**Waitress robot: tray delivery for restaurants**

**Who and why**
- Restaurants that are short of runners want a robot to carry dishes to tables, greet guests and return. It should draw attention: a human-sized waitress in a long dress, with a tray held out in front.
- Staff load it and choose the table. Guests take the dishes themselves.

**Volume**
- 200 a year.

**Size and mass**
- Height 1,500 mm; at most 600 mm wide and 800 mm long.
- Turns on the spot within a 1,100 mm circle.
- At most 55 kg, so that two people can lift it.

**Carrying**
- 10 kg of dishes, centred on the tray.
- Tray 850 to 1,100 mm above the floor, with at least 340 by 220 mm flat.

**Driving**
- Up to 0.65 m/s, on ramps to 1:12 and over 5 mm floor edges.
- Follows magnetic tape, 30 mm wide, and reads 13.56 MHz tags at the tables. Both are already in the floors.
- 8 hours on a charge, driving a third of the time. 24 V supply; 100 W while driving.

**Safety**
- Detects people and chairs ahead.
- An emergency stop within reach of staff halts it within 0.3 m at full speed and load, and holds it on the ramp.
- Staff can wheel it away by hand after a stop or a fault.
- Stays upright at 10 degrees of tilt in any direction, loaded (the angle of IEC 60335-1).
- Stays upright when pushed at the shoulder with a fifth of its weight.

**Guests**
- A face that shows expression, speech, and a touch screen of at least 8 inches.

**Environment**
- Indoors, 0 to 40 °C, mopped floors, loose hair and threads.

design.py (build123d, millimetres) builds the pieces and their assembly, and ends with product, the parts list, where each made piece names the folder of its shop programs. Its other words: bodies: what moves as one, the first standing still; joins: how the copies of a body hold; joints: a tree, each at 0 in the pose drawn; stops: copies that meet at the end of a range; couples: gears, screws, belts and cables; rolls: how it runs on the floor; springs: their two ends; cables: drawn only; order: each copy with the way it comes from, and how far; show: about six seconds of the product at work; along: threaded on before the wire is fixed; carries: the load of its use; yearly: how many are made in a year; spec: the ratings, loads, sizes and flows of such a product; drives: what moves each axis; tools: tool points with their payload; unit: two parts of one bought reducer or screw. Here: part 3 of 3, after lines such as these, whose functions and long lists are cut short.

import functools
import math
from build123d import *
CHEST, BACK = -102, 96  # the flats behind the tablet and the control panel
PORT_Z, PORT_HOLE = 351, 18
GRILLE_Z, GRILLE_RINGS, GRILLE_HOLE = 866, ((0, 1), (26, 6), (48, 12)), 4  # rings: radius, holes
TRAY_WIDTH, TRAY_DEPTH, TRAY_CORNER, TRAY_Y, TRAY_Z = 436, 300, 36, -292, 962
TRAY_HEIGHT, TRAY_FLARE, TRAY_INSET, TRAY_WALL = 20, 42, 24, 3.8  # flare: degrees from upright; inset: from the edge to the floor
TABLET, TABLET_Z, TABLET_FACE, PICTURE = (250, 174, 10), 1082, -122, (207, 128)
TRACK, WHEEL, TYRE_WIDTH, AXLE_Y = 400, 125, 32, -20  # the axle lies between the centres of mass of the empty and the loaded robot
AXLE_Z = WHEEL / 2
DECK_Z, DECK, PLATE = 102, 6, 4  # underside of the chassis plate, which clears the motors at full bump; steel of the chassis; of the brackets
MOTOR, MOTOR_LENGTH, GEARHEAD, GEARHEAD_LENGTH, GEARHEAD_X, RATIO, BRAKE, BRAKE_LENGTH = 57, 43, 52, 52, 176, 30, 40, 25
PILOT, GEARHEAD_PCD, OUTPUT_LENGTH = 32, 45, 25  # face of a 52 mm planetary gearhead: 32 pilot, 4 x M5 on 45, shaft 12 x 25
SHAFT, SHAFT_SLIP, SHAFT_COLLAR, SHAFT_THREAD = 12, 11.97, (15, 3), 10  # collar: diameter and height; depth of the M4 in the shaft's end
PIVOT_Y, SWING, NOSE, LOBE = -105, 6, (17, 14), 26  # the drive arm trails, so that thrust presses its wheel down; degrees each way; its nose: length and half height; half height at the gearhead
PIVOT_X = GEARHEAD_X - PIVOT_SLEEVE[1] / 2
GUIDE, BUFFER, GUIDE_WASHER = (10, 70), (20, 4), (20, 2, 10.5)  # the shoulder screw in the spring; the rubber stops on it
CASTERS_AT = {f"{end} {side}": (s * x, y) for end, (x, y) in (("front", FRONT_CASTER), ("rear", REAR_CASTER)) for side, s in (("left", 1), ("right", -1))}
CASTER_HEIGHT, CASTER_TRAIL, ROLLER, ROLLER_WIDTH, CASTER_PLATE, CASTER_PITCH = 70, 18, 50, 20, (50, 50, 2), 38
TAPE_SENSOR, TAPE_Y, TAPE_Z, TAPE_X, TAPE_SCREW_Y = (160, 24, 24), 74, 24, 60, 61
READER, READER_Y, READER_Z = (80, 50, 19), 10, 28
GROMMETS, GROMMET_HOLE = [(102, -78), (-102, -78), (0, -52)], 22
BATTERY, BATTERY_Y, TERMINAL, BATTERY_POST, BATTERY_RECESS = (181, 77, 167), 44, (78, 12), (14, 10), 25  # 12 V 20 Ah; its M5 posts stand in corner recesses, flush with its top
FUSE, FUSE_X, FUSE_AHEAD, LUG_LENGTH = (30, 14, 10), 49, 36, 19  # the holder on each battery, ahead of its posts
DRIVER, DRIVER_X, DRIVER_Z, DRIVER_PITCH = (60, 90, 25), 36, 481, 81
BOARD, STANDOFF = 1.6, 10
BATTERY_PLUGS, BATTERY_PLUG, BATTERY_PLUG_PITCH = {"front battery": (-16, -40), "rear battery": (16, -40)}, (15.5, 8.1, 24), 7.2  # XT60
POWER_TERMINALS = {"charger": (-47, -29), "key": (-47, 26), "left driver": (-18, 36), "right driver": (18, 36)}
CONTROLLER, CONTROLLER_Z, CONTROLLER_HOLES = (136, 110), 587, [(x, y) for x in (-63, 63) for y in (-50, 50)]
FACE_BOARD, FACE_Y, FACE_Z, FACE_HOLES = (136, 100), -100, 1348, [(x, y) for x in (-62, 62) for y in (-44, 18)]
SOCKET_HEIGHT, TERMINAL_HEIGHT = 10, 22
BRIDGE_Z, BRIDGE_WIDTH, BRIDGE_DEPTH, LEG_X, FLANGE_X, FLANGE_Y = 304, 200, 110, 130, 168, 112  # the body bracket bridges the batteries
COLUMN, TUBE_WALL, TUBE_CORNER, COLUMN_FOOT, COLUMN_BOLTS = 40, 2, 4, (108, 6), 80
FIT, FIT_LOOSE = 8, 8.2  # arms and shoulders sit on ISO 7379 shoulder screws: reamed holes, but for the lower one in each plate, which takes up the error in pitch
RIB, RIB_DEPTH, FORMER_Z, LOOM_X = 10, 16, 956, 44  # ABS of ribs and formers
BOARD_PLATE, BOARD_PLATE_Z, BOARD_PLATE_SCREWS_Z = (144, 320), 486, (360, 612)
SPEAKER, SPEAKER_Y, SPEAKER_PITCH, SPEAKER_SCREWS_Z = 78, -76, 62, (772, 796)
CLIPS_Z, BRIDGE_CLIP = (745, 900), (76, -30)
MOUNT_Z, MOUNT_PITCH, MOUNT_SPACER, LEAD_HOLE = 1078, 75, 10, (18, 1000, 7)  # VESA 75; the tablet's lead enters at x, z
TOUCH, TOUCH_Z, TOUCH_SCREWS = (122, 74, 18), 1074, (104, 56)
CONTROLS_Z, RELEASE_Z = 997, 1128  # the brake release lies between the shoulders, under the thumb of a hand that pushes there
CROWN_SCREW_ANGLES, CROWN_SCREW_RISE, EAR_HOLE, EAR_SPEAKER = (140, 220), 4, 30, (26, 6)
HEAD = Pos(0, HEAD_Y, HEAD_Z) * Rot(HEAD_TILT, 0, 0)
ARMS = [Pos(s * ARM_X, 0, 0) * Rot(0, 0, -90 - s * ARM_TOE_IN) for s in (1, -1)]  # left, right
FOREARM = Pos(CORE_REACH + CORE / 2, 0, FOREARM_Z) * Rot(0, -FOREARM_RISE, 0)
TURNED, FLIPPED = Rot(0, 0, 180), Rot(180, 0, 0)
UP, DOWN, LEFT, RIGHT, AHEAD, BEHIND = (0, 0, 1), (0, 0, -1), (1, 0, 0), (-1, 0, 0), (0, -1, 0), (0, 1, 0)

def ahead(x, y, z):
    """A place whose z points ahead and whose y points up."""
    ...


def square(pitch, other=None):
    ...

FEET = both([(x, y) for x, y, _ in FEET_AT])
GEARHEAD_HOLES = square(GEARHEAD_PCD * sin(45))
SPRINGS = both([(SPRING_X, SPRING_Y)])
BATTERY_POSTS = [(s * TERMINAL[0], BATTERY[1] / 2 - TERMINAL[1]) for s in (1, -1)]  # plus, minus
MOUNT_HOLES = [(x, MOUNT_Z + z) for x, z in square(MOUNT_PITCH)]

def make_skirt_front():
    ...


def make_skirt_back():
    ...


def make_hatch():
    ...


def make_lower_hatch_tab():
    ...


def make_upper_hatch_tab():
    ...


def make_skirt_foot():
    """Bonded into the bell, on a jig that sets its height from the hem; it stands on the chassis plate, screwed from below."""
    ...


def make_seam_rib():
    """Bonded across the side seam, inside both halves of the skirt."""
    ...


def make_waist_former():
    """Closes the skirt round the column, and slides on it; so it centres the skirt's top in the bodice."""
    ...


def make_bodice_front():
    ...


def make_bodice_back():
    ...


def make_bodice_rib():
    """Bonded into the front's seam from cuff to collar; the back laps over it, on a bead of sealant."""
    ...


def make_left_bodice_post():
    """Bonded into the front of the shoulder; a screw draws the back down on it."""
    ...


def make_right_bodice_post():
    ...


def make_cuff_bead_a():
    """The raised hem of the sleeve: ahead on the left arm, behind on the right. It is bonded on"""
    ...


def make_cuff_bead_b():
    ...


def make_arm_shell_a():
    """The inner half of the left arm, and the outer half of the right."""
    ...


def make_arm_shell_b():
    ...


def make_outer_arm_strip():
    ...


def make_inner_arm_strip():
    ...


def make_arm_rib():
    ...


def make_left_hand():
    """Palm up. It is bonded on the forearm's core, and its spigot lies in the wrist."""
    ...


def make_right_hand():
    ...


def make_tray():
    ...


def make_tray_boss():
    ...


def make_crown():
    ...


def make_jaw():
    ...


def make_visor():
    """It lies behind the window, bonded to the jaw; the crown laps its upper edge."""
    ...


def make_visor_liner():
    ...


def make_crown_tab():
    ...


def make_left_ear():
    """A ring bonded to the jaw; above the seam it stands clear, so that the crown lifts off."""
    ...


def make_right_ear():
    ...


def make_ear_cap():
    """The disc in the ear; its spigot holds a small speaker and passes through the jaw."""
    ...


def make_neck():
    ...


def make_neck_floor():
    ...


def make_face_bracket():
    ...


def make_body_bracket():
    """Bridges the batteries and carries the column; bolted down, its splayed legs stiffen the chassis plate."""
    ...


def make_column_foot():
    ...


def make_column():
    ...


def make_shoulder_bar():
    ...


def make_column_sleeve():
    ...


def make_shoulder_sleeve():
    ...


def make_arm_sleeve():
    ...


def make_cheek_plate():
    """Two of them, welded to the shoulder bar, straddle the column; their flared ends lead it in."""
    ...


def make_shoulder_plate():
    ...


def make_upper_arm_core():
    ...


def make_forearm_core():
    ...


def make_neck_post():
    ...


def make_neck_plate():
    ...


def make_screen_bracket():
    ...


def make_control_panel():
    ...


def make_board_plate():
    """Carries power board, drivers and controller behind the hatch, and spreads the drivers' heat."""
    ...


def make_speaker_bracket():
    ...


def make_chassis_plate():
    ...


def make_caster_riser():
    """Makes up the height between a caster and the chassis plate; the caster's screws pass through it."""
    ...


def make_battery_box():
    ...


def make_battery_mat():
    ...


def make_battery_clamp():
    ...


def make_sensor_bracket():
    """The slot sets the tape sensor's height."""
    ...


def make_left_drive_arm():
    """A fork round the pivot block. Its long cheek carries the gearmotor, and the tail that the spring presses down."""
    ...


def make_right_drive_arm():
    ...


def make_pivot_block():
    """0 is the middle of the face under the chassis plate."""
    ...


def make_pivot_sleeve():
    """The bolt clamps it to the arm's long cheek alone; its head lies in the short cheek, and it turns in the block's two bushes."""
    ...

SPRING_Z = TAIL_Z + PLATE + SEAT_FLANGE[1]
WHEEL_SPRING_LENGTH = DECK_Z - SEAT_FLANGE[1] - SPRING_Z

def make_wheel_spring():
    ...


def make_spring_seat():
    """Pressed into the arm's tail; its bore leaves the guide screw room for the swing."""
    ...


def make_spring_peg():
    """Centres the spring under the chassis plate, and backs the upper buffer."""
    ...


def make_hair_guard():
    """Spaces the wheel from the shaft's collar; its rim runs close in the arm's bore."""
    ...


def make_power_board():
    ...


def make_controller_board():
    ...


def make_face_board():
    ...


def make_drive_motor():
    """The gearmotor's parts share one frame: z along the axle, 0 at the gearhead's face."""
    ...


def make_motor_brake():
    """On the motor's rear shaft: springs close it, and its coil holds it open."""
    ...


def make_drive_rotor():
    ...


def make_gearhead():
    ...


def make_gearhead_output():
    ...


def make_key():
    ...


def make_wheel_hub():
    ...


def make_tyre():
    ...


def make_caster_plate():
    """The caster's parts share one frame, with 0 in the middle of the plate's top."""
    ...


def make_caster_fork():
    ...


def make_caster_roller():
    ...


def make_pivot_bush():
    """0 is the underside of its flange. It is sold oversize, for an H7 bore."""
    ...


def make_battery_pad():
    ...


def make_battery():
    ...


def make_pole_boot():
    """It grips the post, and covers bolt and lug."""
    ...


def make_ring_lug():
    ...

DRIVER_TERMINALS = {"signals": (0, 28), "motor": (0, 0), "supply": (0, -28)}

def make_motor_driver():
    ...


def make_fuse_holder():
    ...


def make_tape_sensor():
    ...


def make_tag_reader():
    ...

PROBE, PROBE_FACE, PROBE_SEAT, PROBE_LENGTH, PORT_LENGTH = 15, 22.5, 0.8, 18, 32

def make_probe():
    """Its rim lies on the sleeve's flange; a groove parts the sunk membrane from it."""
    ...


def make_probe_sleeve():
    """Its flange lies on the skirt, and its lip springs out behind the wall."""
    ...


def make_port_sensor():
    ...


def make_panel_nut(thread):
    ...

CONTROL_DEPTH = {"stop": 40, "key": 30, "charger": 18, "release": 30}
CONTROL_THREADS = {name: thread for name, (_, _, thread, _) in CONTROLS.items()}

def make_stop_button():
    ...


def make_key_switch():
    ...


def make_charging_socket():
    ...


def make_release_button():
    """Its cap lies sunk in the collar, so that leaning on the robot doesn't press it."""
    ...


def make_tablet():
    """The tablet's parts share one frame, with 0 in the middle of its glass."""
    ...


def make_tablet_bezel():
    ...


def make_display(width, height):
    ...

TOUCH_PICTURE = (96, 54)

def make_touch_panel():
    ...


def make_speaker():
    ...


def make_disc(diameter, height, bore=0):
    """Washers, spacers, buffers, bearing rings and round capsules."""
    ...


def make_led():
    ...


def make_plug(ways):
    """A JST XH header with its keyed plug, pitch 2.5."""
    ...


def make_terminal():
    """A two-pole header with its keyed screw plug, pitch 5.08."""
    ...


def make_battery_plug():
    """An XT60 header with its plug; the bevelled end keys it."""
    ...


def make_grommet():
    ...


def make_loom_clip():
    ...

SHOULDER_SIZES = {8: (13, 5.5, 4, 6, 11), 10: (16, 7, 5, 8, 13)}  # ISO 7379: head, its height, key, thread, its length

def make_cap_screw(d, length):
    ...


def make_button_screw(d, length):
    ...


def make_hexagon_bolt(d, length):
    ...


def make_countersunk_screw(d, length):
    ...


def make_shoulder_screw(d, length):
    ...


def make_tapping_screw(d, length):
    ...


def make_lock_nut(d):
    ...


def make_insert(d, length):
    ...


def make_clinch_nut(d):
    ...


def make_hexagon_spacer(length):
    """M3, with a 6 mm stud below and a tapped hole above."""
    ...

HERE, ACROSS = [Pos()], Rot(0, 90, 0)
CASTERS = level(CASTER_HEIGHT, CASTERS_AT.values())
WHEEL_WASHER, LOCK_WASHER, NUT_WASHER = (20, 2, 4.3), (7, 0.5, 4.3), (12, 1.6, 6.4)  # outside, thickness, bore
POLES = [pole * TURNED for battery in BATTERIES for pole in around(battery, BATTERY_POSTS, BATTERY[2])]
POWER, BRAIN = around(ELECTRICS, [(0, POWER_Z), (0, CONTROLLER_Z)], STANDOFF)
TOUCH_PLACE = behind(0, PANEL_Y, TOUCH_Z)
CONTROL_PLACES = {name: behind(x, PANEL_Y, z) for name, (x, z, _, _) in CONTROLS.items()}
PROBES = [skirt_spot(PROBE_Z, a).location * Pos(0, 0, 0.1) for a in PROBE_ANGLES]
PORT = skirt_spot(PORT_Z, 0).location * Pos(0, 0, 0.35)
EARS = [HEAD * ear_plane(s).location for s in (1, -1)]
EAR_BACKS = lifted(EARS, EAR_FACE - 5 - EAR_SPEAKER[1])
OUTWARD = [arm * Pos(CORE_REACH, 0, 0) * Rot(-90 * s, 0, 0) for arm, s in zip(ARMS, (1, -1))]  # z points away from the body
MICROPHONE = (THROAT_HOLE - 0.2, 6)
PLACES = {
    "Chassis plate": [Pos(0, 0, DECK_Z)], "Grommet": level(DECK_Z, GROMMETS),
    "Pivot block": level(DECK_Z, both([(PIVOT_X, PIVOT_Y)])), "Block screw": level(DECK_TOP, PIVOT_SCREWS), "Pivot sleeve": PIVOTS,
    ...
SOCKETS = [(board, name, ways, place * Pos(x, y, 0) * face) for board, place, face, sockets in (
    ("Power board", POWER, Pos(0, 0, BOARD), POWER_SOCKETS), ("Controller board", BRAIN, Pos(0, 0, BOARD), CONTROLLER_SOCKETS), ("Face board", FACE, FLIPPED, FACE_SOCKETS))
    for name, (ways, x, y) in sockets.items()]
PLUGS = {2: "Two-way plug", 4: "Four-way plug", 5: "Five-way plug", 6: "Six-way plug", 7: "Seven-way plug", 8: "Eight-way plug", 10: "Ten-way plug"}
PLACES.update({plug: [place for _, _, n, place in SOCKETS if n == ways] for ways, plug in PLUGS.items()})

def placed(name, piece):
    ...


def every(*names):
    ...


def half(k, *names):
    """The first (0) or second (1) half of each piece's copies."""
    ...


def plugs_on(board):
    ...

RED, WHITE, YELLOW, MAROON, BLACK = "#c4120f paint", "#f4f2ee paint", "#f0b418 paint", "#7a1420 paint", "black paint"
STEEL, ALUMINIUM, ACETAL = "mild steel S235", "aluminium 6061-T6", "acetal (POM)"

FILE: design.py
MADE = {name: {"folder": name.lower().replace(" ", "_"), "material": material, "finish": finish} for material, finish, names in (
    ("ABS", RED, ("Skirt front", "Skirt back", "Hatch", "Bodice front", "Bodice back", "Crown")),
    ("ABS", WHITE, ("Arm shell A", "Arm shell B", "Jaw", "Neck")), ("PETG", WHITE, ("Left hand", "Right hand")),
    ("ABS", "white plastic", ("Tray", "Tray boss", "Seam rib", "Waist former", "Arm rib", "Skirt foot", "Lower hatch tab", "Upper hatch tab",
                              "Bodice rib", "Left bodice post", "Right bodice post", "Outer arm strip", "Inner arm strip")),
    ("ABS", "black plastic", ("Visor liner", "Neck floor", "Crown tab")),
    ("acrylic", "#1e1e32 clear", ("Visor",)), ("resin", YELLOW, ("Left ear", "Right ear", "Cuff bead A", "Cuff bead B")), ("resin", MAROON, ("Ear cap",)),
    (STEEL, "dark grey paint", ("Chassis plate", "Body bracket", "Battery box", "Battery clamp", "Column", "Column foot", "Shoulder bar", "Cheek plate", "Shoulder plate",
                                "Neck post", "Neck plate", "Upper arm core", "Forearm core", "Column sleeve", "Shoulder sleeve", "Arm sleeve")),
    (STEEL, "zinc steel", ("Left drive arm", "Right drive arm", "Screen bracket", "Control panel")),
    ("aluminium 5052-H32", "aluminium", ("Sensor bracket", "Board plate", "Speaker bracket")), ("aluminium 5052-H32", BLACK, ("Face bracket",)),
    (ALUMINIUM, "aluminium", ("Pivot block", "Hair guard", "Caster riser")), ("stainless steel 303", "steel", ("Pivot sleeve",)),
    (ACETAL, "white plastic", ("Spring seat", "Spring peg")), ("spring steel", "zinc steel", ("Wheel spring",)), ("rubber", "black rubber", ("Battery mat",)),
    ("FR4", "green", ("Power board", "Controller board")), ("FR4", "black", ("Face board",))) for name in names}
for shell in ("Crown", "Jaw"):
    MADE[shell]["inside"] = BLACK

STANDARD = {name: {"bought": size} for size, names in {
    "ISO4762 M3x25": ("Reader screw",), "ISO4762 M4x12": ("Wheel screw",), "ISO4762 M4x16": ("Neck screw",), "ISO4762 M4x20": ("Tablet screw",), "ISO4762 M5x12": ("Gearhead screw",),
    "ISO4762 M5x30": ("Tray screw",), "ISO4762 M5x50": ("Shoulder screw",), "ISO4762 M6x40": ("Caster screw",), "ISO4762 M6x16": ("Foot screw",), "ISO4762 M8x12": ("Flange bolt",),
    "ISO7380 M3x6": ("Power board screw", "Controller screw", "Face screw", "Speaker screw", "Crown screw"), "ISO7380 M3x8": ("Touch screw",),
    "ISO7380 M4x6": ("Box screw", "Bracket screw", "Clamp screw"), "ISO7380 M4x8": ("Unit screw", "Sensor screw", "Hatch screw", "Bodice screw", "Post screw"),
    "ISO10642 M6x16": ("Block screw",), "ISO4017 M5x10": ("Pole screw",), "ISO4017 M8x25": ("Column bolt",), "ISO4017 M8x70": ("Pivot bolt",), "TAPPING 4.2x9.5": ("Column screw",),
    "ISO7040 M6": ("Cheek nut", "Arm nut"), "ISO7040 M8": ("Column nut", "Pivot nut"), "ISO7089 M6": ("Cheek washer", "Arm washer"), "ISO7089 M10": ("Guide washer",),
    "INSERT M3x4": ("Crown insert",), "INSERT M4x6": ("Hatch insert", "Post insert"), "INSERT M5x8": ("Tray insert",), "INSERT M6x10": ("Foot insert",),
    "CLINCH M3": ("Speaker nut",), "CLINCH M4": ("Driver nut",), "CLINCH M5": ("Clinch nut",),
    "STANDOFF M3x10": ("Board standoff", "Face standoff"), "STANDOFF M4x14": ("Panel standoff",)}.items() for name in names}

PITCH = {3: 0.5, 4: 0.7, 5: 0.8, 6: 1, 8: 1.25, 16: 1, 18: 1, 19: 1, 22: 1}


def thread(d, place, depth, male=False):
    """From this place along its -z."""
    return {"male": male, "d": d, "pitch": PITCH[d], "from": [*place.position], "to": [*(place * Pos(0, 0, -depth)).position]}


def unit(name, material, finish, grams, *threads):
    return {"bought": name, "material": material, "finish": finish, "grams": grams, **({"threads": list(threads)} if threads else {})}


def spacer(material, finish, length, grams):
    return unit(f"hexagon spacer M3 x {length}, male-female", material, finish, grams, thread(3, Pos(), 6, True), thread(3, Pos(0, 0, length), 7))


def shoulder_screw(d, length, grams):
    size, reach = SHOULDER_SIZES[d][3:]
    return unit(f"shoulder screw ISO 7379, {d} x {length}, M{size}", "alloy steel 42CrMo4", "blackened steel", grams, thread(size, Pos(0, 0, -length), reach, True))


def panel_nut(d):
    return unit(f"panel nut M{d} x 1", "brass C360", "nickel", 5, thread(d, Pos(0, 0, 4), 4))


GEARMOTOR = "brushless motor 24 V 60 W, 3000 rpm, with Hall sensors, spring-applied brake 0.05 N m, and planetary gearbox 30:1 on ball bearings for 450 N radial"
WHEEL_UNIT, CASTER_UNIT = "drive wheel 125 x 32, rubber on aluminium, keyed 12 bore", "swivel castor 50 mm, polyurethane, on ball bearings, with thread guards, 50 kg"
TABLET_UNIT, TOUCH_UNIT = "10 inch touch tablet 12 V 8 W with Wi-Fi, VESA 75", "4.3 inch serial touch panel 5 V 1.5 W"
UNITS = {
    "Motor": unit(GEARMOTOR, STEEL, BLACK, 480), "Motor brake": unit(GEARMOTOR, STEEL, BLACK, 110), "Motor rotor": unit(GEARMOTOR, STEEL, "steel", 130),
    "Gearhead output": unit(GEARMOTOR, STEEL, "steel", 260, thread(4, Pos(0, 0, OUTPUT_LENGTH), SHAFT_THREAD)),
    "Gearhead": unit(GEARMOTOR, STEEL, "steel", 380, *(thread(5, Pos(x, y), 10) for x, y in GEARHEAD_HOLES)),
    "Wheel key": unit("parallel key DIN 6885 A 4 x 4 x 16", "steel C45", "steel", 2),
    "Wheel hub": unit(WHEEL_UNIT, ALUMINIUM, "aluminium", 220), "Tyre": unit(WHEEL_UNIT, "rubber", "black rubber", 155),
    "Wheel washer": unit("large washer 4.3 x 20 x 2", STEEL, "zinc steel", 4), "Lock washer": unit("serrated safety washer S 4", "spring steel", "blackened steel", 0.1),
    "Pivot bush": unit("flanged polymer plain bearing 12 x 14 x 12", "PA6", "dark grey plastic", 1),
    "Guide screw": shoulder_screw(*GUIDE, 58), "Arm bolt": shoulder_screw(FIT, 25, 17), "Cheek bolt": shoulder_screw(FIT, 45, 25),

    "Battery pad": unit("self-adhesive foam pad 60 x 14 x 6", "foam", "black rubber", 1),
    "Caster plate": unit(CASTER_UNIT, STEEL, "zinc steel", 75), "Caster fork": unit(CASTER_UNIT, STEEL, "zinc steel", 65), "Caster roller": unit(CASTER_UNIT, "TPU", "dark grey plastic", 50),
    "Buffer": unit("rubber buffer ring 20 x 10 x 4", "rubber", "black rubber", 1), "Grommet": unit("rubber grommet for a 22 hole", "rubber", "black rubber", 2),
    **{name: unit("self-adhesive cable clip 28 x 14", "PA6", "white plastic", 2) for name in ("Loom clip", "Bridge clip")}, "Tablet spacer": unit("round spacer 12 x 4.3 x 10", "PA6", "black plastic", 1),
    "Reader spacer": spacer("PA6", "white plastic", DECK_Z - READER_Z - READER[2], 2),
    "Battery": unit("sealed lead-acid battery 12 V 20 Ah, deep cycle", "ABS", "dark grey plastic", 6000, *(thread(5, Pos(x, y, BATTERY[2]), 10) for x, y in BATTERY_POSTS)),
    "Ring lug": unit("ring terminal M5 for 2.5 mm2", "copper", "tin", 2), "Pole boot": unit("insulating boot for a 14 battery post", "rubber", "black rubber", 2),
    "Fuse holder": unit("in-line mini blade fuse holder with 15 A fuse, 32 V", "PA6", "black plastic", 8), "Battery plug": unit("XT60 header with keyed plug, 30 A", "PA6", "yellow plastic", 7),
    "Motor driver": unit("brushless motor driver 24 V 8 A peak, Hall inputs, PWM and brake", ALUMINIUM, "dark grey paint", 180),
    "Power terminal": unit("two-pole header with keyed screw plug, 5.08 pitch, 12 A", "PA6", "green plastic", 5),
    **{plug: unit(f"JST XH header with plug, {ways} ways", "PA6", "white plastic", ways / 4) for ways, plug in PLUGS.items()},
    "Tape sensor": unit("magnetic tape guide sensor, 16 points, 12 V 0.6 W, RS-485", ALUMINIUM, BLACK, 150, *(thread(4, ahead(x, 0, 0), 8) for x in (-TAPE_X, TAPE_X))),
    "Tag reader": unit("RFID reader 13.56 MHz, 12 V 1 W, RS-485", "ABS", "black plastic", 80),
    "Probe": unit("closed ultrasonic range probe 5 V 0.1 W", "ABS", "#d8d4cc plastic", 11), "Probe sleeve": unit("push-fit rubber sleeve for a 19 hole", "silicone", "#d8d4cc rubber", 1),
    "Port sensor": unit("infrared obstacle sensor M18, 5 V 0.1 W", "ABS", "grey plastic", 20, thread(PORT_HOLE, Pos(), PORT_LENGTH, True)), "Port nut": panel_nut(PORT_HOLE),
    "Speaker": unit("loudspeaker 78 mm, 8 ohm 3 W", STEEL, BLACK, 160), "Ear speaker": unit("loudspeaker 26 mm, 16 ohm 0.5 W", "ABS", "black plastic", 5),
    "Microphone": unit("electret microphone 8 mm, 5 V", ALUMINIUM, BLACK, 1), "Face LED": unit("blue LED 3 mm, 3 V 10 mA", "PC", "#2a1cff plastic", 0.1),
    "Tablet": unit(TABLET_UNIT, ALUMINIUM, "#c9b79c paint", 480, *(thread(4, Pos(x, z - TABLET_Z, -TABLET[2]) * FLIPPED, 6.5) for x, z in MOUNT_HOLES)),
    "Tablet bezel": unit(TABLET_UNIT, "glass", "black plastic", 55), "Tablet display": unit(TABLET_UNIT, "glass", "#c8d6dc plastic", 100),
    "Touch panel": unit(TOUCH_UNIT, "ABS", "black plastic", 130, *(thread(3, Pos(x, y) * FLIPPED, 8) for x, y in square(*TOUCH_SCREWS))),
    "Touch display": unit(TOUCH_UNIT, "glass", "#5a7fa8 plastic", 20),
    **{name: unit(rating, material, finish, grams, thread(CONTROL_THREADS[control], Pos(), 14, True)) for name, control, rating, material, finish, grams in (
        ("Stop button", "stop", "emergency stop button 22 mm, latching, 2 NC, 24 V 3 A", "PA6", "red plastic", 45), ("Key switch", "key", "key switch 19 mm, 24 V 5 A", "zinc", "chrome", 40),
        ("Charging socket", "charger", "charging socket GX16, 3 pins, 29 V 5 A", "zinc", "nickel", 18),
        ("Release button", "release", "push button 16 mm, momentary, 2 changeover contacts, 24 V 3 A", "stainless steel 304", "steel", 16))},
    **{f"{name.capitalize()} nut": panel_nut(d) for name, d in CONTROL_THREADS.items()}}


# ---------------------------------------------------------------- what moves, and what holds together
WHEEL_PARTS = ("Gearhead output", "Wheel key", "Hair guard", "Wheel hub", "Tyre", "Wheel washer", "Lock washer", "Wheel screw")
SWINGING_PARTS = ("Motor", "Motor brake", "Gearhead", "Gearhead screw", "Spring seat", "Pivot sleeve", "Pivot bolt", "Pivot nut")
DRIVE_ARMS, BODICE_POSTS = every("Left drive arm", "Right drive arm"), every("Left bodice post", "Right bodice post")
DRIVES = [(0, "left", 1), (1, "right", -1)]


def joined(how, copies, *others):
    """Each of these copies to each of the others."""
    return [[copy, other, how] for copy in copies for other in others]


def matched(how, name, other):
    """The copies of one piece, dealt out evenly to those of another."""
    copies, others = every(name), every(other)
    return [[copy, others[k * len(others) // len(copies)], how] for k, copy in enumerate(copies)]


JOINS = [
    *joined("weld", every("Column foot"), "Column-1"), *joined("weld", every("Cheek plate", "Shoulder plate", "Neck post"), "Shoulder bar-1"),
    *joined("weld", every("Neck plate"), "Neck post-1"), *matched("weld", "Forearm core", "Upper arm core"),
    *matched("weld", "Column sleeve", "Column"), *matched("weld", "Shoulder sleeve", "Shoulder bar"), *matched("weld", "Arm sleeve", "Upper arm core"),
    *matched("press", "Pivot bush", "Pivot block"), *([seat, arm, "press"] for seat, arm in zip(every("Spring seat"), DRIVE_ARMS)),
    *([buffer, guide, "press"] for buffer, guide in zip(every("Buffer"), 2 * every("Guide screw"))), *matched("press", "Pole boot", "Battery"), *matched("glue", "Fuse holder", "Battery"),
    *matched("press", "Driver nut", "Board plate"), *matched("press", "Speaker nut", "Speaker bracket"), *joined("glue", every("Battery pad")[:2], "Battery box-1"), ["Battery pad-3", "Battery clamp-1", "glue"],
    ["Touch display-1", "Touch panel-1", "glue"], *matched("glue", "Bridge clip", "Body bracket"),
    *matched("press", "Board standoff", "Board plate"), *matched("press", "Face standoff", "Face bracket"), *matched("press", "Panel standoff", "Control panel"),
    *matched("press", "Clinch nut", "Screen bracket"), *matched("snap", "Probe sleeve", "Skirt front"), *matched("press", "Probe", "Probe sleeve"),
    *matched("press", "Foot insert", "Skirt foot"), *matched("press", "Tray insert", "Tray boss"), *matched("press", "Crown insert", "Crown tab"),
    *([insert, tab, "press"] for insert, tab in zip(every("Hatch insert"), every("Lower hatch tab", "Upper hatch tab"))),
    *([insert, post, "press"] for insert, post in zip(every("Post insert"), BODICE_POSTS)),
    *joined("glue", every("Bodice rib") + BODICE_POSTS + half(0, "Cuff bead A", "Cuff bead B"), "Bodice front-1"), *joined("glue", half(1, "Cuff bead A", "Cuff bead B"), "Bodice back-1"),
    *(join for k in (0, 1) for join in joined("glue", half(k, "Outer arm strip", "Inner arm strip"), *half(k, "Arm shell A", "Arm shell B"))),
    *joined("glue", every("Seam rib", "Waist former"), "Skirt front-1", "Skirt back-1"), *joined("glue", every("Lower hatch tab", "Upper hatch tab"), "Skirt back-1"),
    *([foot, "Skirt front-1" if y < 0 else "Skirt back-1", "glue"] for foot, (_, y) in zip(every("Skirt foot"), FEET)),
    *matched("glue", "Arm rib", "Upper arm core"), *matched("glue", "Arm shell A", "Arm rib"), *matched("glue", "Arm shell B", "Arm rib"),
    *(join for k, hand in enumerate(every("Left hand", "Right hand")) for join in joined("glue", half(k, "Forearm core", "Arm shell A", "Arm shell B"), hand)),
    *matched("glue", "Tray boss", "Tray"), *matched("glue", "Loom clip", "Column"), *joined("glue", every("Neck floor", "Microphone", "Jaw"), "Neck-1"),
    *joined("glue", every("Visor", "Crown tab", "Left ear", "Right ear", "Ear cap"), "Jaw-1"), ["Visor liner-1", "Visor-1", "glue"], *matched("glue", "Ear speaker", "Ear cap"),
    *joined("solder", every("Power terminal", "Battery plug"), "Power board-1"), *matched("solder", "Face LED", "Face board"),
    *(join for board in ("Power board", "Controller board", "Face board") for join in joined("solder", plugs_on(board), f"{board}-1"))]


# ---------------------------------------------------------------- order of assembly
def put(copies, way=None, travel=40):
    return {"put": copies, **({"from": list(way), "travel": travel} if way else {})}


def fit(name, *steps, way, travel):
    """Builds a group aside, then puts it in."""
    return [{"group": name, "steps": list(steps)}, put([f"@{name}"], way, travel)]


def along(place, sign=1):
    return tuple(Plane(place).z_dir * sign)


def each(*names, sign=1, travel=30):
    """One step a copy, each along its own axis."""
    return [put([copy], along(place, sign), travel) for name in names for copy, place in zip(every(name), PLACES[name])]


def drive_steps(k):
    out, in_ = (LEFT, RIGHT)[k], (RIGHT, LEFT)[k]
    outer, inner = half(k, "Pivot bush")
    return [*fit(f"pivot {k + 1}", put(half(k, "Pivot block")), put([outer], out), put([inner], in_), way=DOWN, travel=40), put(half(k, "Block screw"), UP),
            *fit(f"drive {k + 1}", put([DRIVE_ARMS[k]]), put(half(k, "Spring seat"), UP), put(half(k, "Motor", "Motor brake", "Motor rotor", "Gearhead", "Gearhead output"), in_),
                 put(half(k, "Gearhead screw"), out), put(half(k, "Hair guard"), out), put(half(k, "Wheel key"), DOWN), put(half(k, "Wheel hub", "Tyre"), out, 60), put(half(k, "Wheel washer"), out),
                 put(half(k, "Lock washer"), out), put(half(k, "Wheel screw"), out), way=DOWN, travel=80),
            put(half(k, "Pivot sleeve"), in_, 60), put(half(k, "Pivot bolt"), in_, 75), put(half(k, "Pivot nut"), out)]


def battery_steps(k):
    """Each battery gets its fused lead and its boots on the bench."""
    return fit(f"battery {k + 1}", put(half(k, "Battery")), put(half(k, "Ring lug", "Fuse holder"), UP), put(half(k, "Pole screw"), UP), put(half(k, "Pole boot"), UP), way=BEHIND, travel=280)


def arm_steps(k):
    side = (ARMS[k] * Rot(-90, 0, 0))
    return fit(f"arm {k + 1}", put(half(k, "Upper arm core")), put(half(k, "Arm sleeve"), along(OUTWARD[k])), put(half(k, "Forearm core"), along(ARMS[k] * ACROSS)), put(half(k, "Arm rib"), UP, 150),
               put([every("Left hand", "Right hand")[k]], along(ARMS[k] * FOREARM * ACROSS), 100), put(half(k, "Arm shell A"), along(side, -1), 60),
               put(half(k, "Outer arm strip", "Inner arm strip"), along(side)), put(half(k, "Arm shell B"), along(side), 60),
               way=along(OUTWARD[k]), travel=60) + [put(half(k, "Arm bolt"), along(OUTWARD[k]), 50), put(half(k, "Arm washer"), along(OUTWARD[k], -1), 20), put(half(k, "Arm nut"), along(OUTWARD[k], -1), 20)]


CASTER_PARTS, HEAD_UP = ("Caster plate", "Caster fork", "Caster roller"), along(HEAD)
# Service: power board, drivers and controller face the hatch; each battery is unplugged there and drawn out with its lead, so no tool comes near a post.
# Drives, casters and floor sensors come off from below; the face lies under the crown, and the controls under the bodice's back.
ORDER = [
    put(every("Chassis plate")), put(every("Grommet"), UP), put(every("Spring peg"), DOWN), put(half(1, "Buffer"), DOWN), put(every("Wheel spring"), DOWN), *drive_steps(0), *drive_steps(1),
    put(half(0, "Buffer"), DOWN), put(every("Guide washer"), DOWN), put(every("Guide screw"), DOWN, 90),
    put(every("Caster riser"), DOWN), *(put([f"{part}-{k + 1}" for part in CASTER_PARTS], DOWN) for k in range(len(CASTERS))), put(every("Caster screw"), DOWN, 70),
    put(every("Sensor bracket"), DOWN), put(every("Bracket screw"), DOWN), put(every("Tape sensor"), DOWN), *each("Sensor screw", travel=12),
    put(every("Reader spacer"), DOWN), put(every("Tag reader"), DOWN), put(every("Reader screw"), DOWN),
    *fit("box", put(every("Battery box")), put(every("Battery pad")[:2], DOWN), way=UP, travel=40), put(every("Box screw"), UP), put(every("Battery mat"), UP, 60),
    *fit("frame", put(every("Body bracket")), *fit("column", put(every("Column foot")), put(every("Column"), UP), put(every("Column sleeve"), AHEAD, 50), way=UP, travel=40),
         put(every("Column bolt"), DOWN), put(every("Column nut"), UP), way=UP, travel=200), put(every("Flange bolt"), UP), put(every("Bridge clip"), UP),
    *battery_steps(0), *battery_steps(1), *fit("clamp", put(every("Battery clamp")), put(["Battery pad-3"], DOWN), way=BEHIND, travel=160), put(every("Clamp screw"), UP),
    *fit("board plate", put(every("Board plate")), put(every("Board standoff", "Driver nut"), AHEAD), way=BEHIND, travel=40), put(half(0, "Column screw"), BEHIND),
    *fit("power board", put(every("Power board")), put(every("Power terminal", "Battery plug") + plugs_on("Power board"), BEHIND), way=BEHIND, travel=40), put(every("Power board screw"), BEHIND),
    put(every("Motor driver"), BEHIND), put(every("Unit screw"), BEHIND),
    *fit("controller", put(every("Controller board")), put(plugs_on("Controller board"), BEHIND), way=BEHIND, travel=40), put(every("Controller screw"), BEHIND),
    *fit("speaker bracket", put(every("Speaker bracket")), put(every("Speaker nut"), BEHIND, 20), way=AHEAD, travel=40),
    put(half(1, "Column screw"), AHEAD), put(every("Speaker"), AHEAD), put(every("Speaker screw"), AHEAD),
    put(half(0, "Loom clip"), LEFT), put(half(1, "Loom clip"), RIGHT),
    *fit("skirt", put(every("Skirt front")), *each("Probe sleeve", "Probe"), *each("Port sensor", travel=50), *each("Port nut", travel=40), put(every("Seam rib"), BEHIND), put(every("Waist former"), BEHIND, 120),
         put(every("Skirt back"), BEHIND, 150), *({"put": [foot], "path": [[-x / 10, -y / 10, 0], [0, 0, -180]]} for foot, (x, y) in zip(every("Skirt foot"), FEET)),
         put(every("Foot insert"), DOWN), *each("Lower hatch tab", "Upper hatch tab", sign=-1), *each("Hatch insert"),
         way=UP, travel=1100), put(every("Foot screw"), DOWN),
    *fit("shoulders", put(every("Shoulder bar")), put(every("Shoulder sleeve"), AHEAD, 50), *each("Cheek plate"), put(["Shoulder plate-1"], LEFT), put(["Shoulder plate-2"], RIGHT), put(every("Neck post"), UP), put(every("Neck plate"), UP),
         way=UP, travel=100), put(every("Cheek bolt"), BEHIND, 70), put(every("Cheek washer"), AHEAD), put(every("Cheek nut"), AHEAD),
    *arm_steps(0), *arm_steps(1),
    *fit("chest", put(every("Screen bracket")), put(every("Clinch nut"), AHEAD), put(every("Bodice front"), AHEAD, 120), put(half(0, "Cuff bead A", "Cuff bead B"), AHEAD),
         put(every("Bodice rib") + BODICE_POSTS, BEHIND, 60), *each("Post insert"), put(every("Tablet spacer"), AHEAD),
         put(every("Tablet", "Tablet bezel", "Tablet display"), AHEAD), put(every("Tablet screw"), BEHIND), way=AHEAD, travel=150),
    {"group": "control panel", "steps": [
        put(every("Control panel")), put(every("Panel standoff"), AHEAD), put(every("Touch panel", "Touch display"), BEHIND), put(every("Touch screw"), AHEAD),
        put(every("Stop button", "Key switch", "Charging socket", "Release button"), BEHIND, 50), put(every("Stop nut", "Key nut", "Charger nut", "Release nut"), AHEAD, 50)]},
    {"put": ["@control panel"], "path": [[0, 2, 8], [0, 80, 0]]},  # its strut passes over the skirt's top
    put(every("Shoulder screw"), BEHIND, 60), *fit("back", put(every("Bodice back")), put(half(1, "Cuff bead A", "Cuff bead B"), BEHIND), way=BEHIND, travel=150),
    put(every("Bodice screw"), BEHIND), *each("Post screw"),
    *fit("head", put(every("Neck")), put(every("Neck floor"), UP), put(every("Microphone"), AHEAD), put(every("Jaw"), UP, 100), 
         *fit("visor", put(every("Visor")), put(every("Visor liner"), along(HEAD * Rot(-90, 0, 0)), 120), way=HEAD_UP, travel=200),
         *each("Crown tab", sign=-1), *each("Crown insert"), *each("Left ear", "Right ear"),
         *(step for k in (0, 1) for step in fit(f"ear cap {k + 1}", put(half(k, "Ear cap")), put(half(k, "Ear speaker"), along(EARS[k], -1)), way=along(EARS[k]), travel=30)), way=UP, travel=120),
    {"group": "face", "steps": [put(every("Face bracket")), put(every("Face standoff"), BEHIND),
                                *fit("face board", put(every("Face board")), put(every("Face LED"), AHEAD), put(plugs_on("Face board"), BEHIND), way=AHEAD, travel=30), put(every("Face screw"), AHEAD)]},
    {"put": ["@face"], "path": [[0, 40, 30], [0, 0, 220]]}, put(every("Neck screw"), UP), put(every("Crown"), HEAD_UP, 120), *each("Crown screw"),
    # The tray is bonded to its bosses where the hands hold them, so that they match.
    *(step for k in (0, 1) for step in fit(f"boss {k + 1}", put(half(k, "Tray boss")), put(half(k, "Tray insert"), DOWN), way=UP, travel=40)), put(every("Tray screw"), DOWN), put(every("Tray"), UP),
    put(every("Hatch"), BEHIND, 60), *each("Hatch screw")]


# ---------------------------------------------------------------- wiring
def cable(d, colour, points, swinging=(), arm=None):
    """Along these corners, then along those on a drive arm; each is rounded to a little over three diameters."""
    corners = [("chassis", Vector(p)) for p in points] + [(arm, Vector(p)) for p in swinging]
    ways = [(b - a).normalized() for (_, a), (_, b) in zip(corners, corners[1:])]
    through = [(*corners[0], ways[0])]
    for (body, corner), before, after in zip(corners[1:], ways, ways[1:]):
        cut = 3.2 * d * math.tan(math.radians(before.get_angle(after)) / 2)
        through += [(body, corner - before * cut, before), (body, corner + after * cut, after)]
    return {"d": d, "finish": f"{colour} rubber", "through": [[body, [*point], [*way]] for body, point, way in (*through, (*corners[-1], ways[-1]))]}


def lead(place, *heights):
    """Points on the axis of a place."""
    return [tuple((place * Pos(0, 0, z)).position) for z in heights]


def socket(board, name, clear):
    """The top of a plug, and a corner so far out from it."""
    return lead(next(place for b, n, _, place in SOCKETS if (b, n) == (f"{board} board", name)), SOCKET_HEIGHT, SOCKET_HEIGHT + clear)


def terminal(name, clear):
    return lead(POWER * Pos(*POWER_TERMINALS[name], BOARD), TERMINAL_HEIGHT, TERMINAL_HEIGHT + clear)


def driver(k, name, clear):
    return lead(PLACES["Motor driver"][k] * Pos(*DRIVER_TERMINALS[name], DRIVER[2]), 8, 8 + clear)


LANE_Z, LANE_Y, CLIP_X, EDGE_X = BRIDGE_Z + 6.5, -76, COLUMN / 2 + 6.5, BOARD_PLATE[0] / 2 + 8


def over_bridge(start, s, out, y, lane):
    """From a plug out past the board plate, down at this y, and forward through the clip on the body bracket."""
    _, behind_, z = start[-1]
    return [*start, *sided(s, (out, behind_, z), (out, y, z - 45), (out, y, LANE_Z + 60), (lane, y, LANE_Z), (lane, LANE_Y, LANE_Z))]


def up_column(side, y, z, x):
    """From this height up through the clips on one side of the column, and out to x for the former's slot."""
    return [(side * CLIP_X, y, z), (side * CLIP_X, y, CLIPS_Z[-1] + 12), (side * x, y, FORMER_Z - 8)]


def over_plate(name, clear):
    start = socket("Controller", name, clear)
    return [*start, (*start[1][:2], CONTROLLER_Z + 76)]


def sided(s, *points):
    return [(s * x, y, z) for x, y, z in points]


def probe_cable(name, k, s, *corners):
    return cable(3, "black", [*socket("Controller", name, 12), *sided(s, *corners), *lead(PROBES[k], -PROBE_LENGTH - 18, -PROBE_LENGTH)])


def control_cable(d, colour, start, y, x, *end):
    """From the power board round the board plate's edge, and up the column's left to a control on the back."""
    _, behind_, z = start[-1]
    return cable(d, colour, [*start, (EDGE_X, behind_, z + 22), (EDGE_X, y, z + 22), *up_column(1, y, z + 80, x), *end])


def battery_leads(k):
    """Plus through its fuse, and minus, to one keyed plug."""
    plus, minus = ([tuple((pole * Pos(0, y, z)).position) for y, z in ((LUG_LENGTH, 2.5), (FUSE_AHEAD, FUSE[2] / 2))] for pole in POLES[2 * k:2 * k + 2])
    _, y, z = plus[-1]
    red, black = (lead(PLACES["Battery plug"][k] * Pos(s * BATTERY_PLUG_PITCH / 2, 0, BATTERY_PLUG[2]), 15, 0) for s in (-1, 1))
    red, black = ([(end[0][0], y, z), *([(*end[0][:2], z)] if y < end[0][1] else []), *end] for end in (red, black))
    return [cable(4, "red", [*plus, (FUSE_X + FUSE[0] / 2, y, z)]), cable(4, "red", [(FUSE_X - FUSE[0] / 2, y, z), *red]), cable(4, "black", [*minus, *black])]


def drive_cables(k, side, s):
    """Supply and signals of a driver; its motor's and its brake's leads hang loose through the grommet, and follow the arm."""
    (x, y), arm, brake_x = GROMMETS[0], f"{side} drive arm", GEARHEAD_X - GEARHEAD_LENGTH - MOTOR_LENGTH - BRAKE_LENGTH / 2
    brake = socket("Power", f"{side} brake", 11)
    return [cable(6, "red", [*terminal(f"{side} driver", 21.4), *driver(k, "supply", 20)[::-1]]),
            cable(4, "grey", [*socket("Controller", f"{side} driver", 27.4), *driver(k, "signals", 14)[::-1]]),
            cable(6, "black", [*over_bridge(driver(k, "motor", 20), s, 96, 8, 84), *sided(s, (x + 2, y, 200))], sided(s, (x + 2, y, AXLE_Z), (x + 2, AXLE_Y - MOTOR / 2, AXLE_Z)), arm),
            cable(3, "black", [*brake, *sided(s, (78, *brake[1][1:]), (78, brake[1][1], LANE_Z), (78, LANE_Y, LANE_Z), (x - 4, y, 200), (x - 4, y, 84))],
                  sided(s, (brake_x, AXLE_Y - BRAKE / 2 - 16, AXLE_Z), (brake_x, AXLE_Y - BRAKE / 2, AXLE_Z)), arm)]


def floor_cable(name, s, y, lane, x, *end):
    """From the controller through the middle grommet, away from the motors' leads, to a sensor under the chassis."""
    return cable(4, "black", [*over_bridge(socket("Controller", name, 14), s, 87, y, lane), (s * lane, LANE_Y, 270), (x, GROMMETS[2][1], 170 - 2 * abs(x)), (x, GROMMETS[2][1], end[0][1]), *((x, *p) for p in end)])


SENSOR_Z = TAPE_Z + TAPE_SENSOR[2] / 2
CABLES = [
    *battery_leads(0), *battery_leads(1), *(each for drive in DRIVES for each in drive_cables(*drive)),
    cable(6, "grey", [*socket("Power", "controller", 46), *socket("Controller", "power", 46)[::-1]]),  # ten cores, pin to pin; it arches over the right driver's leads
    control_cable(5, "red", terminal("key", 17), -3, 46, (46, -3, CONTROLS_Z), *lead(CONTROL_PLACES["key"], -CONTROL_DEPTH["key"])),
    control_cable(5, "red", terminal("charger", 17), -9, 38, (38, -9, 976), (38, -50, 990), (-46, -50, CONTROLS_Z), *lead(CONTROL_PLACES["charger"], -CONTROL_DEPTH["charger"])),
    control_cable(4, "yellow", socket("Power", "stop", 14), 3, 37, (37, 3, 975), (37, 33, CONTROLS_Z), (14, 33, CONTROLS_Z), *lead(CONTROL_PLACES["stop"] * Pos(-4, 0, 0), -CONTROL_DEPTH["stop"])),
    control_cable(4, "blue", socket("Power", "release", 14), 7.5, 53, (53, 7.5, 1030), (40, 36, 1080), (40, 36, RELEASE_Z), *lead(CONTROL_PLACES["release"], -CONTROL_DEPTH["release"] - 15, -CONTROL_DEPTH["release"])),
    floor_cable("front tape", 1, 24, 72, 5, (-TAPE_Y, SENSOR_Z)), floor_cable("rear tape", 1, 34, 67, 0, (42, 62), (58, SENSOR_Z), (TAPE_Y, SENSOR_Z)),
    floor_cable("reader", -1, 34, 67, -5, (READER_Y - READER[1] / 2, SENSOR_Z)),
    *(probe_cable(f"outer {side} probe", k, s, (94, 54, 591), (94, 0, 575)) for side, k, s in (("left", 3, 1), ("right", 0, -1))),
    *(probe_cable(f"inner {side} probe", k, s, (80, 54, 609), (80, -20, 600)) for side, k, s in (("left", 2, 1), ("right", 1, -1))),
    cable(3, "black", [*socket("Controller", "port", 12), (-80, 54, 573), (-80, 0, 560), (-50, -40, 420), (-20, -62, 372), *lead(PORT, -PORT_LENGTH - 16, -PORT_LENGTH)]),
    cable(3, "black", [*over_plate("speaker", 12), (CLIP_X + 3, 10.5, 705), (CLIP_X + 3, 10.5, 800), (42, 10.5, GRILLE_Z), (42, SPEAKER_Y + 22, GRILLE_Z), (22, SPEAKER_Y + 22, GRILLE_Z)]),
    cable(3, "black", [*over_plate("tablet", 12), *up_column(-1, -9, 695, 36), (-36, -9, LEAD_HOLE[1] - 20), (-36, -30, LEAD_HOLE[1]), (LEAD_HOLE[0], -70, LEAD_HOLE[1]),
                       (LEAD_HOLE[0], CHEST - 6, LEAD_HOLE[1]), (LEAD_HOLE[0], CHEST - 6, LEAD_HOLE[1] - 20), (-2, TABLET_FACE + 5, LEAD_HOLE[1] - 20), (-2, TABLET_FACE + 5, TABLET_Z - TABLET[1] / 2)]),
    cable(3, "grey", [*over_plate("panel", 12), *up_column(-1, 3, 720, 37), (-37, 3, TOUCH_Z), *lead(TOUCH_PLACE * Pos(30, 0, 0), -30, 0)]),
    cable(4, "grey", [*over_plate("face", 19), (-CLIP_X, 30, 684), *up_column(-1, -3, 708, 51), (-51, -3, 1050), (-45, 32, 1085), (-45, 32, 1148), (2, 33, 1148), (2, 33, FACE_Z),
                      *socket("Face", "controller", 30)[::-1]]),
    *(cable(3, "black", [*socket("Face", name, 50), *lead(EAR_BACKS[k], -30, 0)]) for k, name in enumerate(("left ear", "right ear"))),
    cable(3, "black", [*socket("Face", "microphone", 30), (-6, 35, 1310), (-6, 35, 1230), (-26, 0, 1205), *lead(PLACES["Microphone"][0], -16, 0)])]

if __name__ == "__main__":
    assembly = Compound(children=[
        *placed("Chassis plate", make_chassis_plate()),  # Chassis plate
        *placed("Grommet", make_grommet()),  # Grommet
        *placed("Pivot block", make_pivot_block()),  # Pivot block
        *placed("Block screw", make_countersunk_screw(6, 16)),  # Block screw
        *placed("Pivot bush", make_pivot_bush()),  # Pivot bush
        *placed("Pivot sleeve", make_pivot_sleeve()),  # Pivot sleeve
        *placed("Pivot bolt", make_hexagon_bolt(8, 70)),  # Pivot bolt
        *placed("Pivot nut", make_lock_nut(8)),  # Pivot nut
        *placed("Left drive arm", make_left_drive_arm()),  # Left drive arm
        *placed("Right drive arm", make_right_drive_arm()),  # Right drive arm
        *placed("Motor", make_drive_motor()),  # Motor
        *placed("Motor brake", make_motor_brake()),  # Motor brake
        *placed("Motor rotor", make_drive_rotor()),  # Motor rotor
        *placed("Gearhead", make_gearhead()),  # Gearhead
        *placed("Gearhead output", make_gearhead_output()),  # Gearhead output
        *placed("Gearhead screw", make_cap_screw(5, 12)),  # Gearhead screw
        *placed("Wheel key", make_key()),  # Wheel key
        *placed("Hair guard", make_hair_guard()),  # Hair guard
        *placed("Wheel hub", make_wheel_hub()),  # Wheel hub
        *placed("Tyre", make_tyre()),  # Tyre
        *placed("Wheel washer", make_disc(*WHEEL_WASHER)),  # Wheel washer
        *placed("Lock washer", make_disc(*LOCK_WASHER)),  # Lock washer
        *placed("Wheel screw", make_cap_screw(4, 12)),  # Wheel screw
        *placed("Spring seat", make_spring_seat()),  # Spring seat
        *placed("Wheel spring", make_wheel_spring()),  # Wheel spring
        *placed("Spring peg", make_spring_peg()),  # Spring peg
        *placed("Guide screw", make_shoulder_screw(*GUIDE)),  # Guide screw
        *placed("Guide washer", make_disc(*GUIDE_WASHER)),  # Guide washer
        *placed("Buffer", make_disc(*BUFFER, GUIDE[0] - 0.3)),  # Buffer
        *placed("Caster riser", make_caster_riser()),  # Caster riser
        *placed("Caster plate", make_caster_plate()),  # Caster plate
        *placed("Caster fork", make_caster_fork()),  # Caster fork
        *placed("Caster roller", make_caster_roller()),  # Caster roller
        *placed("Caster screw", make_cap_screw(6, 40)),  # Caster screw
        *placed("Sensor bracket", make_sensor_bracket()),  # Sensor bracket
        *placed("Bracket screw", make_button_screw(4, 6)),  # Bracket screw
        *placed("Tape sensor", make_tape_sensor()),  # Tape sensor
        *placed("Sensor screw", make_button_screw(4, 8)),  # Sensor screw
        *placed("Reader spacer", make_hexagon_spacer(DECK_Z - READER_Z - READER[2])),  # Reader spacer
        *placed("Tag reader", make_tag_reader()),  # Tag reader
        *placed("Reader screw", make_cap_screw(3, 25)),  # Reader screw
        *placed("Battery box", make_battery_box()),  # Battery box
        *placed("Box screw", make_button_screw(4, 6)),  # Box screw
        *placed("Battery mat", make_battery_mat()),  # Battery mat
        *placed("Battery", make_battery()),  # Battery
        *placed("Battery clamp", make_battery_clamp()),  # Battery clamp
        *placed("Clamp screw", make_button_screw(4, 6)),  # Clamp screw
        *placed("Battery pad", make_battery_pad()),  # Battery pad
        *placed("Pole boot", make_pole_boot()),  # Pole boot
        *placed("Ring lug", make_ring_lug()),  # Ring lug
        *placed("Pole screw", make_hexagon_bolt(5, 10)),  # Pole screw
        *placed("Fuse holder", make_fuse_holder()),  # Fuse holder
        *placed("Motor driver", make_motor_driver()),  # Motor driver
        *placed("Unit screw", make_button_screw(4, 8)),  # Unit screw
        *placed("Driver nut", make_clinch_nut(4)),  # Driver nut
        *placed("Battery plug", make_battery_plug()),  # Battery plug
        *placed("Power board", make_power_board()),  # Power board
        *placed("Power terminal", make_terminal()),  # Power terminal
        *placed("Power board screw", make_button_screw(3, 6)),  # Power board screw
        *placed("Body bracket", make_body_bracket()),  # Body bracket
        *placed("Flange bolt", make_cap_screw(8, 12)),  # Flange bolt
        *placed("Bridge clip", make_loom_clip()),  # Bridge clip
        *placed("Column foot", make_column_foot()),  # Column foot
        *placed("Column", make_column()),  # Column
        *placed("Column sleeve", make_column_sleeve()),  # Column sleeve
        *placed("Column bolt", make_hexagon_bolt(8, 25)),  # Column bolt
        *placed("Column nut", make_lock_nut(8)),  # Column nut
        *placed("Board plate", make_board_plate()),  # Board plate
        *placed("Board standoff", make_disc(4.2, 10, 3)),  # Board standoff
        *placed("Column screw", make_tapping_screw(4.2, 9.5)),  # Column screw
        *placed("Controller board", make_controller_board()),  # Controller board
        *placed("Controller screw", make_button_screw(3, 6)),  # Controller screw
        *placed("Speaker bracket", make_speaker_bracket()),  # Speaker bracket
        *placed("Speaker nut", make_clinch_nut(3)),  # Speaker nut
        *placed("Speaker", make_speaker()),  # Speaker
        *placed("Speaker screw", make_button_screw(3, 6)),  # Speaker screw
        *placed("Loom clip", make_loom_clip()),  # Loom clip
        *placed("Skirt front", make_skirt_front()),  # Skirt front
        *placed("Skirt back", make_skirt_back()),  # Skirt back
        *placed("Seam rib", make_seam_rib()),  # Seam rib
        *placed("Waist former", make_waist_former()),  # Waist former
        *placed("Skirt foot", make_skirt_foot()),  # Skirt foot
        *placed("Foot insert", make_insert(6, 10)),  # Foot insert
        *placed("Foot screw", make_cap_screw(6, 16)),  # Foot screw
        *placed("Probe sleeve", make_probe_sleeve()),  # Probe sleeve
        *placed("Probe", make_probe()),  # Probe
        *placed("Port sensor", make_port_sensor()),  # Port sensor
        *placed("Port nut", make_panel_nut(PORT_HOLE)),  # Port nut
        *placed("Hatch", make_hatch()),  # Hatch
        *placed("Lower hatch tab", make_lower_hatch_tab()),  # Lower hatch tab
        *placed("Upper hatch tab", make_upper_hatch_tab()),  # Upper hatch tab
        *placed("Hatch insert", make_insert(4, 6)),  # Hatch insert
        *placed("Hatch screw", make_button_screw(4, 8)),  # Hatch screw
        *placed("Shoulder bar", make_shoulder_bar()),  # Shoulder bar
        *placed("Cheek plate", make_cheek_plate()),  # Cheek plate
        *placed("Shoulder plate", make_shoulder_plate()),  # Shoulder plate
        *placed("Shoulder sleeve", make_shoulder_sleeve()),  # Shoulder sleeve
        *placed("Neck post", make_neck_post()),  # Neck post
        *placed("Neck plate", make_neck_plate()),  # Neck plate
        *placed("Cheek bolt", make_shoulder_screw(FIT, 45)),  # Cheek bolt
        *placed("Cheek washer", make_disc(*NUT_WASHER)),  # Cheek washer
        *placed("Cheek nut", make_lock_nut(6)),  # Cheek nut
        *placed("Upper arm core", make_upper_arm_core()),  # Upper arm core
        *placed("Arm sleeve", make_arm_sleeve()),  # Arm sleeve
        *placed("Forearm core", make_forearm_core()),  # Forearm core
        *placed("Arm rib", make_arm_rib()),  # Arm rib
        *placed("Arm shell A", make_arm_shell_a()),  # Arm shell A
        *placed("Arm shell B", make_arm_shell_b()),  # Arm shell B
        *placed("Left hand", make_left_hand()),  # Left hand
        *placed("Right hand", make_right_hand()),  # Right hand
        *placed("Outer arm strip", make_outer_arm_strip()),  # Outer arm strip

        *placed("Inner arm strip", make_inner_arm_strip()),  # Inner arm strip
        *placed("Arm bolt", make_shoulder_screw(FIT, 25)),  # Arm bolt
        *placed("Arm washer", make_disc(*NUT_WASHER)),  # Arm washer
        *placed("Arm nut", make_lock_nut(6)),  # Arm nut
        *placed("Tray", make_tray()),  # Tray
        *placed("Tray boss", make_tray_boss()),  # Tray boss
        *placed("Tray insert", make_insert(5, 8)),  # Tray insert
        *placed("Tray screw", make_cap_screw(5, 30)),  # Tray screw
        *placed("Bodice front", make_bodice_front()),  # Bodice front
        *placed("Bodice rib", make_bodice_rib()),  # Bodice rib
        *placed("Left bodice post", make_left_bodice_post()),  # Left bodice post
        *placed("Right bodice post", make_right_bodice_post()),  # Right bodice post
        *placed("Post insert", make_insert(4, 6)),  # Post insert
        *placed("Post screw", make_button_screw(4, 8)),  # Post screw
        *placed("Cuff bead A", make_cuff_bead_a()),  # Cuff bead A
        *placed("Cuff bead B", make_cuff_bead_b()),  # Cuff bead B
        *placed("Screen bracket", make_screen_bracket()),  # Screen bracket
        *placed("Clinch nut", make_clinch_nut(5)),  # Clinch nut
        *placed("Tablet spacer", make_disc(12, MOUNT_SPACER, 4.3)),  # Tablet spacer
        *placed("Tablet screw", make_cap_screw(4, 20)),  # Tablet screw
        *placed("Tablet", make_tablet()),  # Tablet
        *placed("Tablet bezel", make_tablet_bezel()),  # Tablet bezel
        *placed("Tablet display", make_display(*PICTURE)),  # Tablet display
        *placed("Control panel", make_control_panel()),  # Control panel
        *placed("Panel standoff", make_disc(7.1, 14, 4)),  # Panel standoff
        *placed("Shoulder screw", make_cap_screw(5, 50)),  # Shoulder screw
        *placed("Touch panel", make_touch_panel()),  # Touch panel
        *placed("Touch display", make_display(*TOUCH_PICTURE)),  # Touch display
        *placed("Touch screw", make_button_screw(3, 8)),  # Touch screw
        *placed("Stop button", make_stop_button()),  # Stop button
        *placed("Key switch", make_key_switch()),  # Key switch
        *placed("Charging socket", make_charging_socket()),  # Charging socket
        *placed("Release button", make_release_button()),  # Release button
        *placed("Stop nut", make_panel_nut(CONTROL_THREADS["stop"])),  # Stop nut
        *placed("Key nut", make_panel_nut(CONTROL_THREADS["key"])),  # Key nut
        *placed("Charger nut", make_panel_nut(CONTROL_THREADS["charger"])),  # Charger nut
        *placed("Release nut", make_panel_nut(CONTROL_THREADS["release"])),  # Release nut
        *placed("Bodice back", make_bodice_back()),  # Bodice back
        *placed("Bodice screw", make_button_screw(4, 8)),  # Bodice screw
        *placed("Neck", make_neck()),  # Neck
        *placed("Neck floor", make_neck_floor()),  # Neck floor
        *placed("Microphone", make_disc(*MICROPHONE)),  # Microphone
        *placed("Jaw", make_jaw()),  # Jaw
        *placed("Visor", make_visor()),  # Visor
        *placed("Visor liner", make_visor_liner()),  # Visor liner
        *placed("Crown", make_crown()),  # Crown
        *placed("Crown tab", make_crown_tab()),  # Crown tab
        *placed("Crown insert", make_insert(3, 4)),  # Crown insert
        *placed("Crown screw", make_button_screw(3, 6)),  # Crown screw
        *placed("Left ear", make_left_ear()),  # Left ear
        *placed("Right ear", make_right_ear()),  # Right ear
        *placed("Ear cap", make_ear_cap()),  # Ear cap
        *placed("Ear speaker", make_disc(*EAR_SPEAKER)),  # Ear speaker
        *placed("Face bracket", make_face_bracket()),  # Face bracket
        *placed("Face standoff", make_disc(4.2, 10, 3)),  # Face standoff
        *placed("Face board", make_face_board()),  # Face board
        *placed("Face screw", make_button_screw(3, 6)),  # Face screw
        *placed("Face LED", make_led()),  # Face LED
        *placed("Neck screw", make_cap_screw(4, 16)),  # Neck screw
        *placed("Two-way plug", make_plug(2)),  # Two-way plug
        *placed("Four-way plug", make_plug(4)),  # Four-way plug
        *placed("Five-way plug", make_plug(5)),  # Five-way plug
        *placed("Six-way plug", make_plug(6)),  # Six-way plug
        *placed("Seven-way plug", make_plug(7)),  # Seven-way plug
        *placed("Eight-way plug", make_plug(8)),  # Eight-way plug
        *placed("Ten-way plug", make_plug(10)),  # Ten-way plug
    ])

product = {
    "name": "Waitress robot",
    "yearly": 200,
    "pieces": {**MADE, **STANDARD, **UNITS},
    "bodies": {
        "chassis": every("Chassis plate"),
        **{f"{side} {body}": copies for k, side, _ in DRIVES for body, copies in (
            ("drive arm", [DRIVE_ARMS[k], *half(k, *SWINGING_PARTS)]), ("wheel", half(k, *WHEEL_PARTS)), ("rotor", half(k, "Motor rotor")))},
        **{f"{corner} {part}": [f"Caster {part}-{k + 1}"] for k, corner in enumerate(CASTERS_AT) for part in ("fork", "roller")}},
    "joins": JOINS,
    "joints": [
        *({"name": f"{side} springing", "type": "hinge", "on": "chassis", "moves": f"{side} drive arm", "at": [s * PIVOT_X, PIVOT_Y, AXLE_Z], "axis": LEFT, "range": [-SWING, SWING]}
          for _, side, s in DRIVES),  # below 0 the wheel follows the floor into a dip, or into the foot of a ramp
        *({"name": f"{side} {part}", "type": "hinge", "on": f"{side} drive arm", "moves": f"{side} {part}", "at": [s * x, AXLE_Y, AXLE_Z], "axis": LEFT}
          for _, side, s in DRIVES for part, x in (("wheel", GEARHEAD_X), ("rotor", GEARHEAD_X - GEARHEAD_LENGTH - MOTOR_LENGTH / 2))),
        *(joint for corner, (x, y) in CASTERS_AT.items() for joint in (
            {"name": f"{corner} swivel", "type": "hinge", "on": "chassis", "moves": f"{corner} fork", "at": [x, y, CASTER_HEIGHT - 10], "axis": UP},
            {"name": f"{corner} roller", "type": "hinge", "on": f"{corner} fork", "moves": f"{corner} roller", "at": [x, y + CASTER_TRAIL, ROLLER / 2], "axis": LEFT}))],
    "stops": [stop for k, side, _ in DRIVES for stop in ({"joint": f"{side} springing", "at": -SWING, "between": [DRIVE_ARMS[k], half(0, "Buffer")[k]]},
                                                         {"joint": f"{side} springing", "at": SWING, "between": [*half(k, "Spring seat"), half(1, "Buffer")[k]]})],
    # The gearhead's stages are inside the bought unit. Rated torque: 0.19 N m x 30 x 0.75; 600 degrees a second are 0.65 m/s.
    "couples": [{"follows": f"{side} rotor", "drive": f"{side} wheel", "ratio": RATIO, "between": half(k, "Motor rotor", "Gearhead output"), "unit": True} for k, side, _ in DRIVES],
    "springs": [{"copy": f"Wheel spring-{k + 1}", "from": [f"{side} drive arm", [*SPRINGS[k], SPRING_Z]], "to": ["chassis", [*SPRINGS[k], SPRING_Z + WHEEL_SPRING_LENGTH]]} for k, side, _ in DRIVES],
    # Each brake gives 0.05 N m x 30 / 0.75 at its wheel, 64 N for both: they stop the loaded robot in 0.2 m and hold it on 1:12.
    # With 10 kg on the tray the rear casters stay down up to 134 N of braking. Braking unloads the trailing arms, so the tyres slip at 74 N (grip 0.8), whatever the motors give.
    "drives": [{"joint": f"{side} wheel", "by": half(k, "Motor", "Motor rotor"), "rated": 4.3, "peak": 8.6, "speed": 600, "brake": True} for k, side, _ in DRIVES],
    "rolls": {"along": AHEAD, "wheels": [["left wheel", "Tyre-1"], ["right wheel", "Tyre-2"], *([f"{corner} roller", roller] for corner, roller in zip(CASTERS_AT, every("Caster roller")))]},
    "tools": [{"on": "Tray-1", "at": [0, TRAY_Y, TRAY_Z + TRAY_WALL], "payload_kg": 10}],
    "carries": [{"on": ["Tray-1"], "newtons": 100}],
    # Rails: 24 V from two 12 V 20 Ah batteries, each with a 15 A fuse at its post and 2.5 mm2 to its XT60 plug; the power board puts them in series. The charger's 3 A come in through a diode.
    #   24 V drive, 13 A peak: through two relays in series, the second bridged by a precharge resistor, by 1.5 mm2 to each motor driver (3.3 A rated, limited to 6.6 A)
    #     and on to its motor (phases and Hall sensors in one cable). The controller reads this rail back, and finds a welded contact at each start.
    #     A diode across each contact returns what the motors generate to the batteries (2 A), so the rail stays under 30 V with the relays open.
    #   24 V logic, 1.5 A: through a 3 A fuse and the key switch, by 0.75 mm2. Through both contacts of the stop button it feeds the relays' coils and both brakes (0.2 A each, by their own cables):
    #     stop button, key, fuse or a flat battery cut the drives and close the brakes.
    #   24 V release, 0.4 A: from the 3 A fuse, ahead of key, stop button and cut-out, by six cores of 0.25 mm2. While the release button is held, it opens both brakes (down to 19 V)
    #     and breaks the relays' return, so the robot can be wheeled by hand, and can't drive.
    #   12 V, 2 A: the power board's step-down converter; it feeds the controller, and through it the tablet, both tape sensors and the tag reader. It stays on after a stop, and cuts out under 22.6 V.
    #     Its lead has ten cores of 0.34 mm2: 12 V, two grounds, the controller's outputs for both relays and the brakes, and its inputs for stop button, drive rail, battery and charger.
    #   5 V, 1.5 A: the controller's converter; it feeds the processor, the audio amplifier, the four probes, the port sensor, the touch panel and the face.
    # Signals, each by its own cable from a plug of the controller: speed, direction, brake and pulses of each driver; RS-485 to the tape sensors and the reader; trigger and echo of each probe;
    #   the port sensor's input; serial lines to tablet and touch panel; the speaker; the face board, which passes sound to the ears and from the microphone.
    "cables": CABLES,
    "order": ORDER,
    # The robot runs to a table, waits to be unloaded, and goes on along its loop of tape. It never backs, since its probes look ahead; the rear tape sensor gives its heading.
    "show": [{"light": True, "seconds": 0.4}, {"move": {"roll": 700}, "seconds": 2.4}, {"light": True, "seconds": 1}, {"move": {"roll": 1200}, "seconds": 2.2}],
    # 100 W while driving, for a third of the time, and 20 W waiting: 8 hours take 375 of the batteries' 480 Wh.
    "spec": {"size": [None, None, 1500], "grams": 45000, "volts": 24, "watts": 100, "run_hours": 8},
}
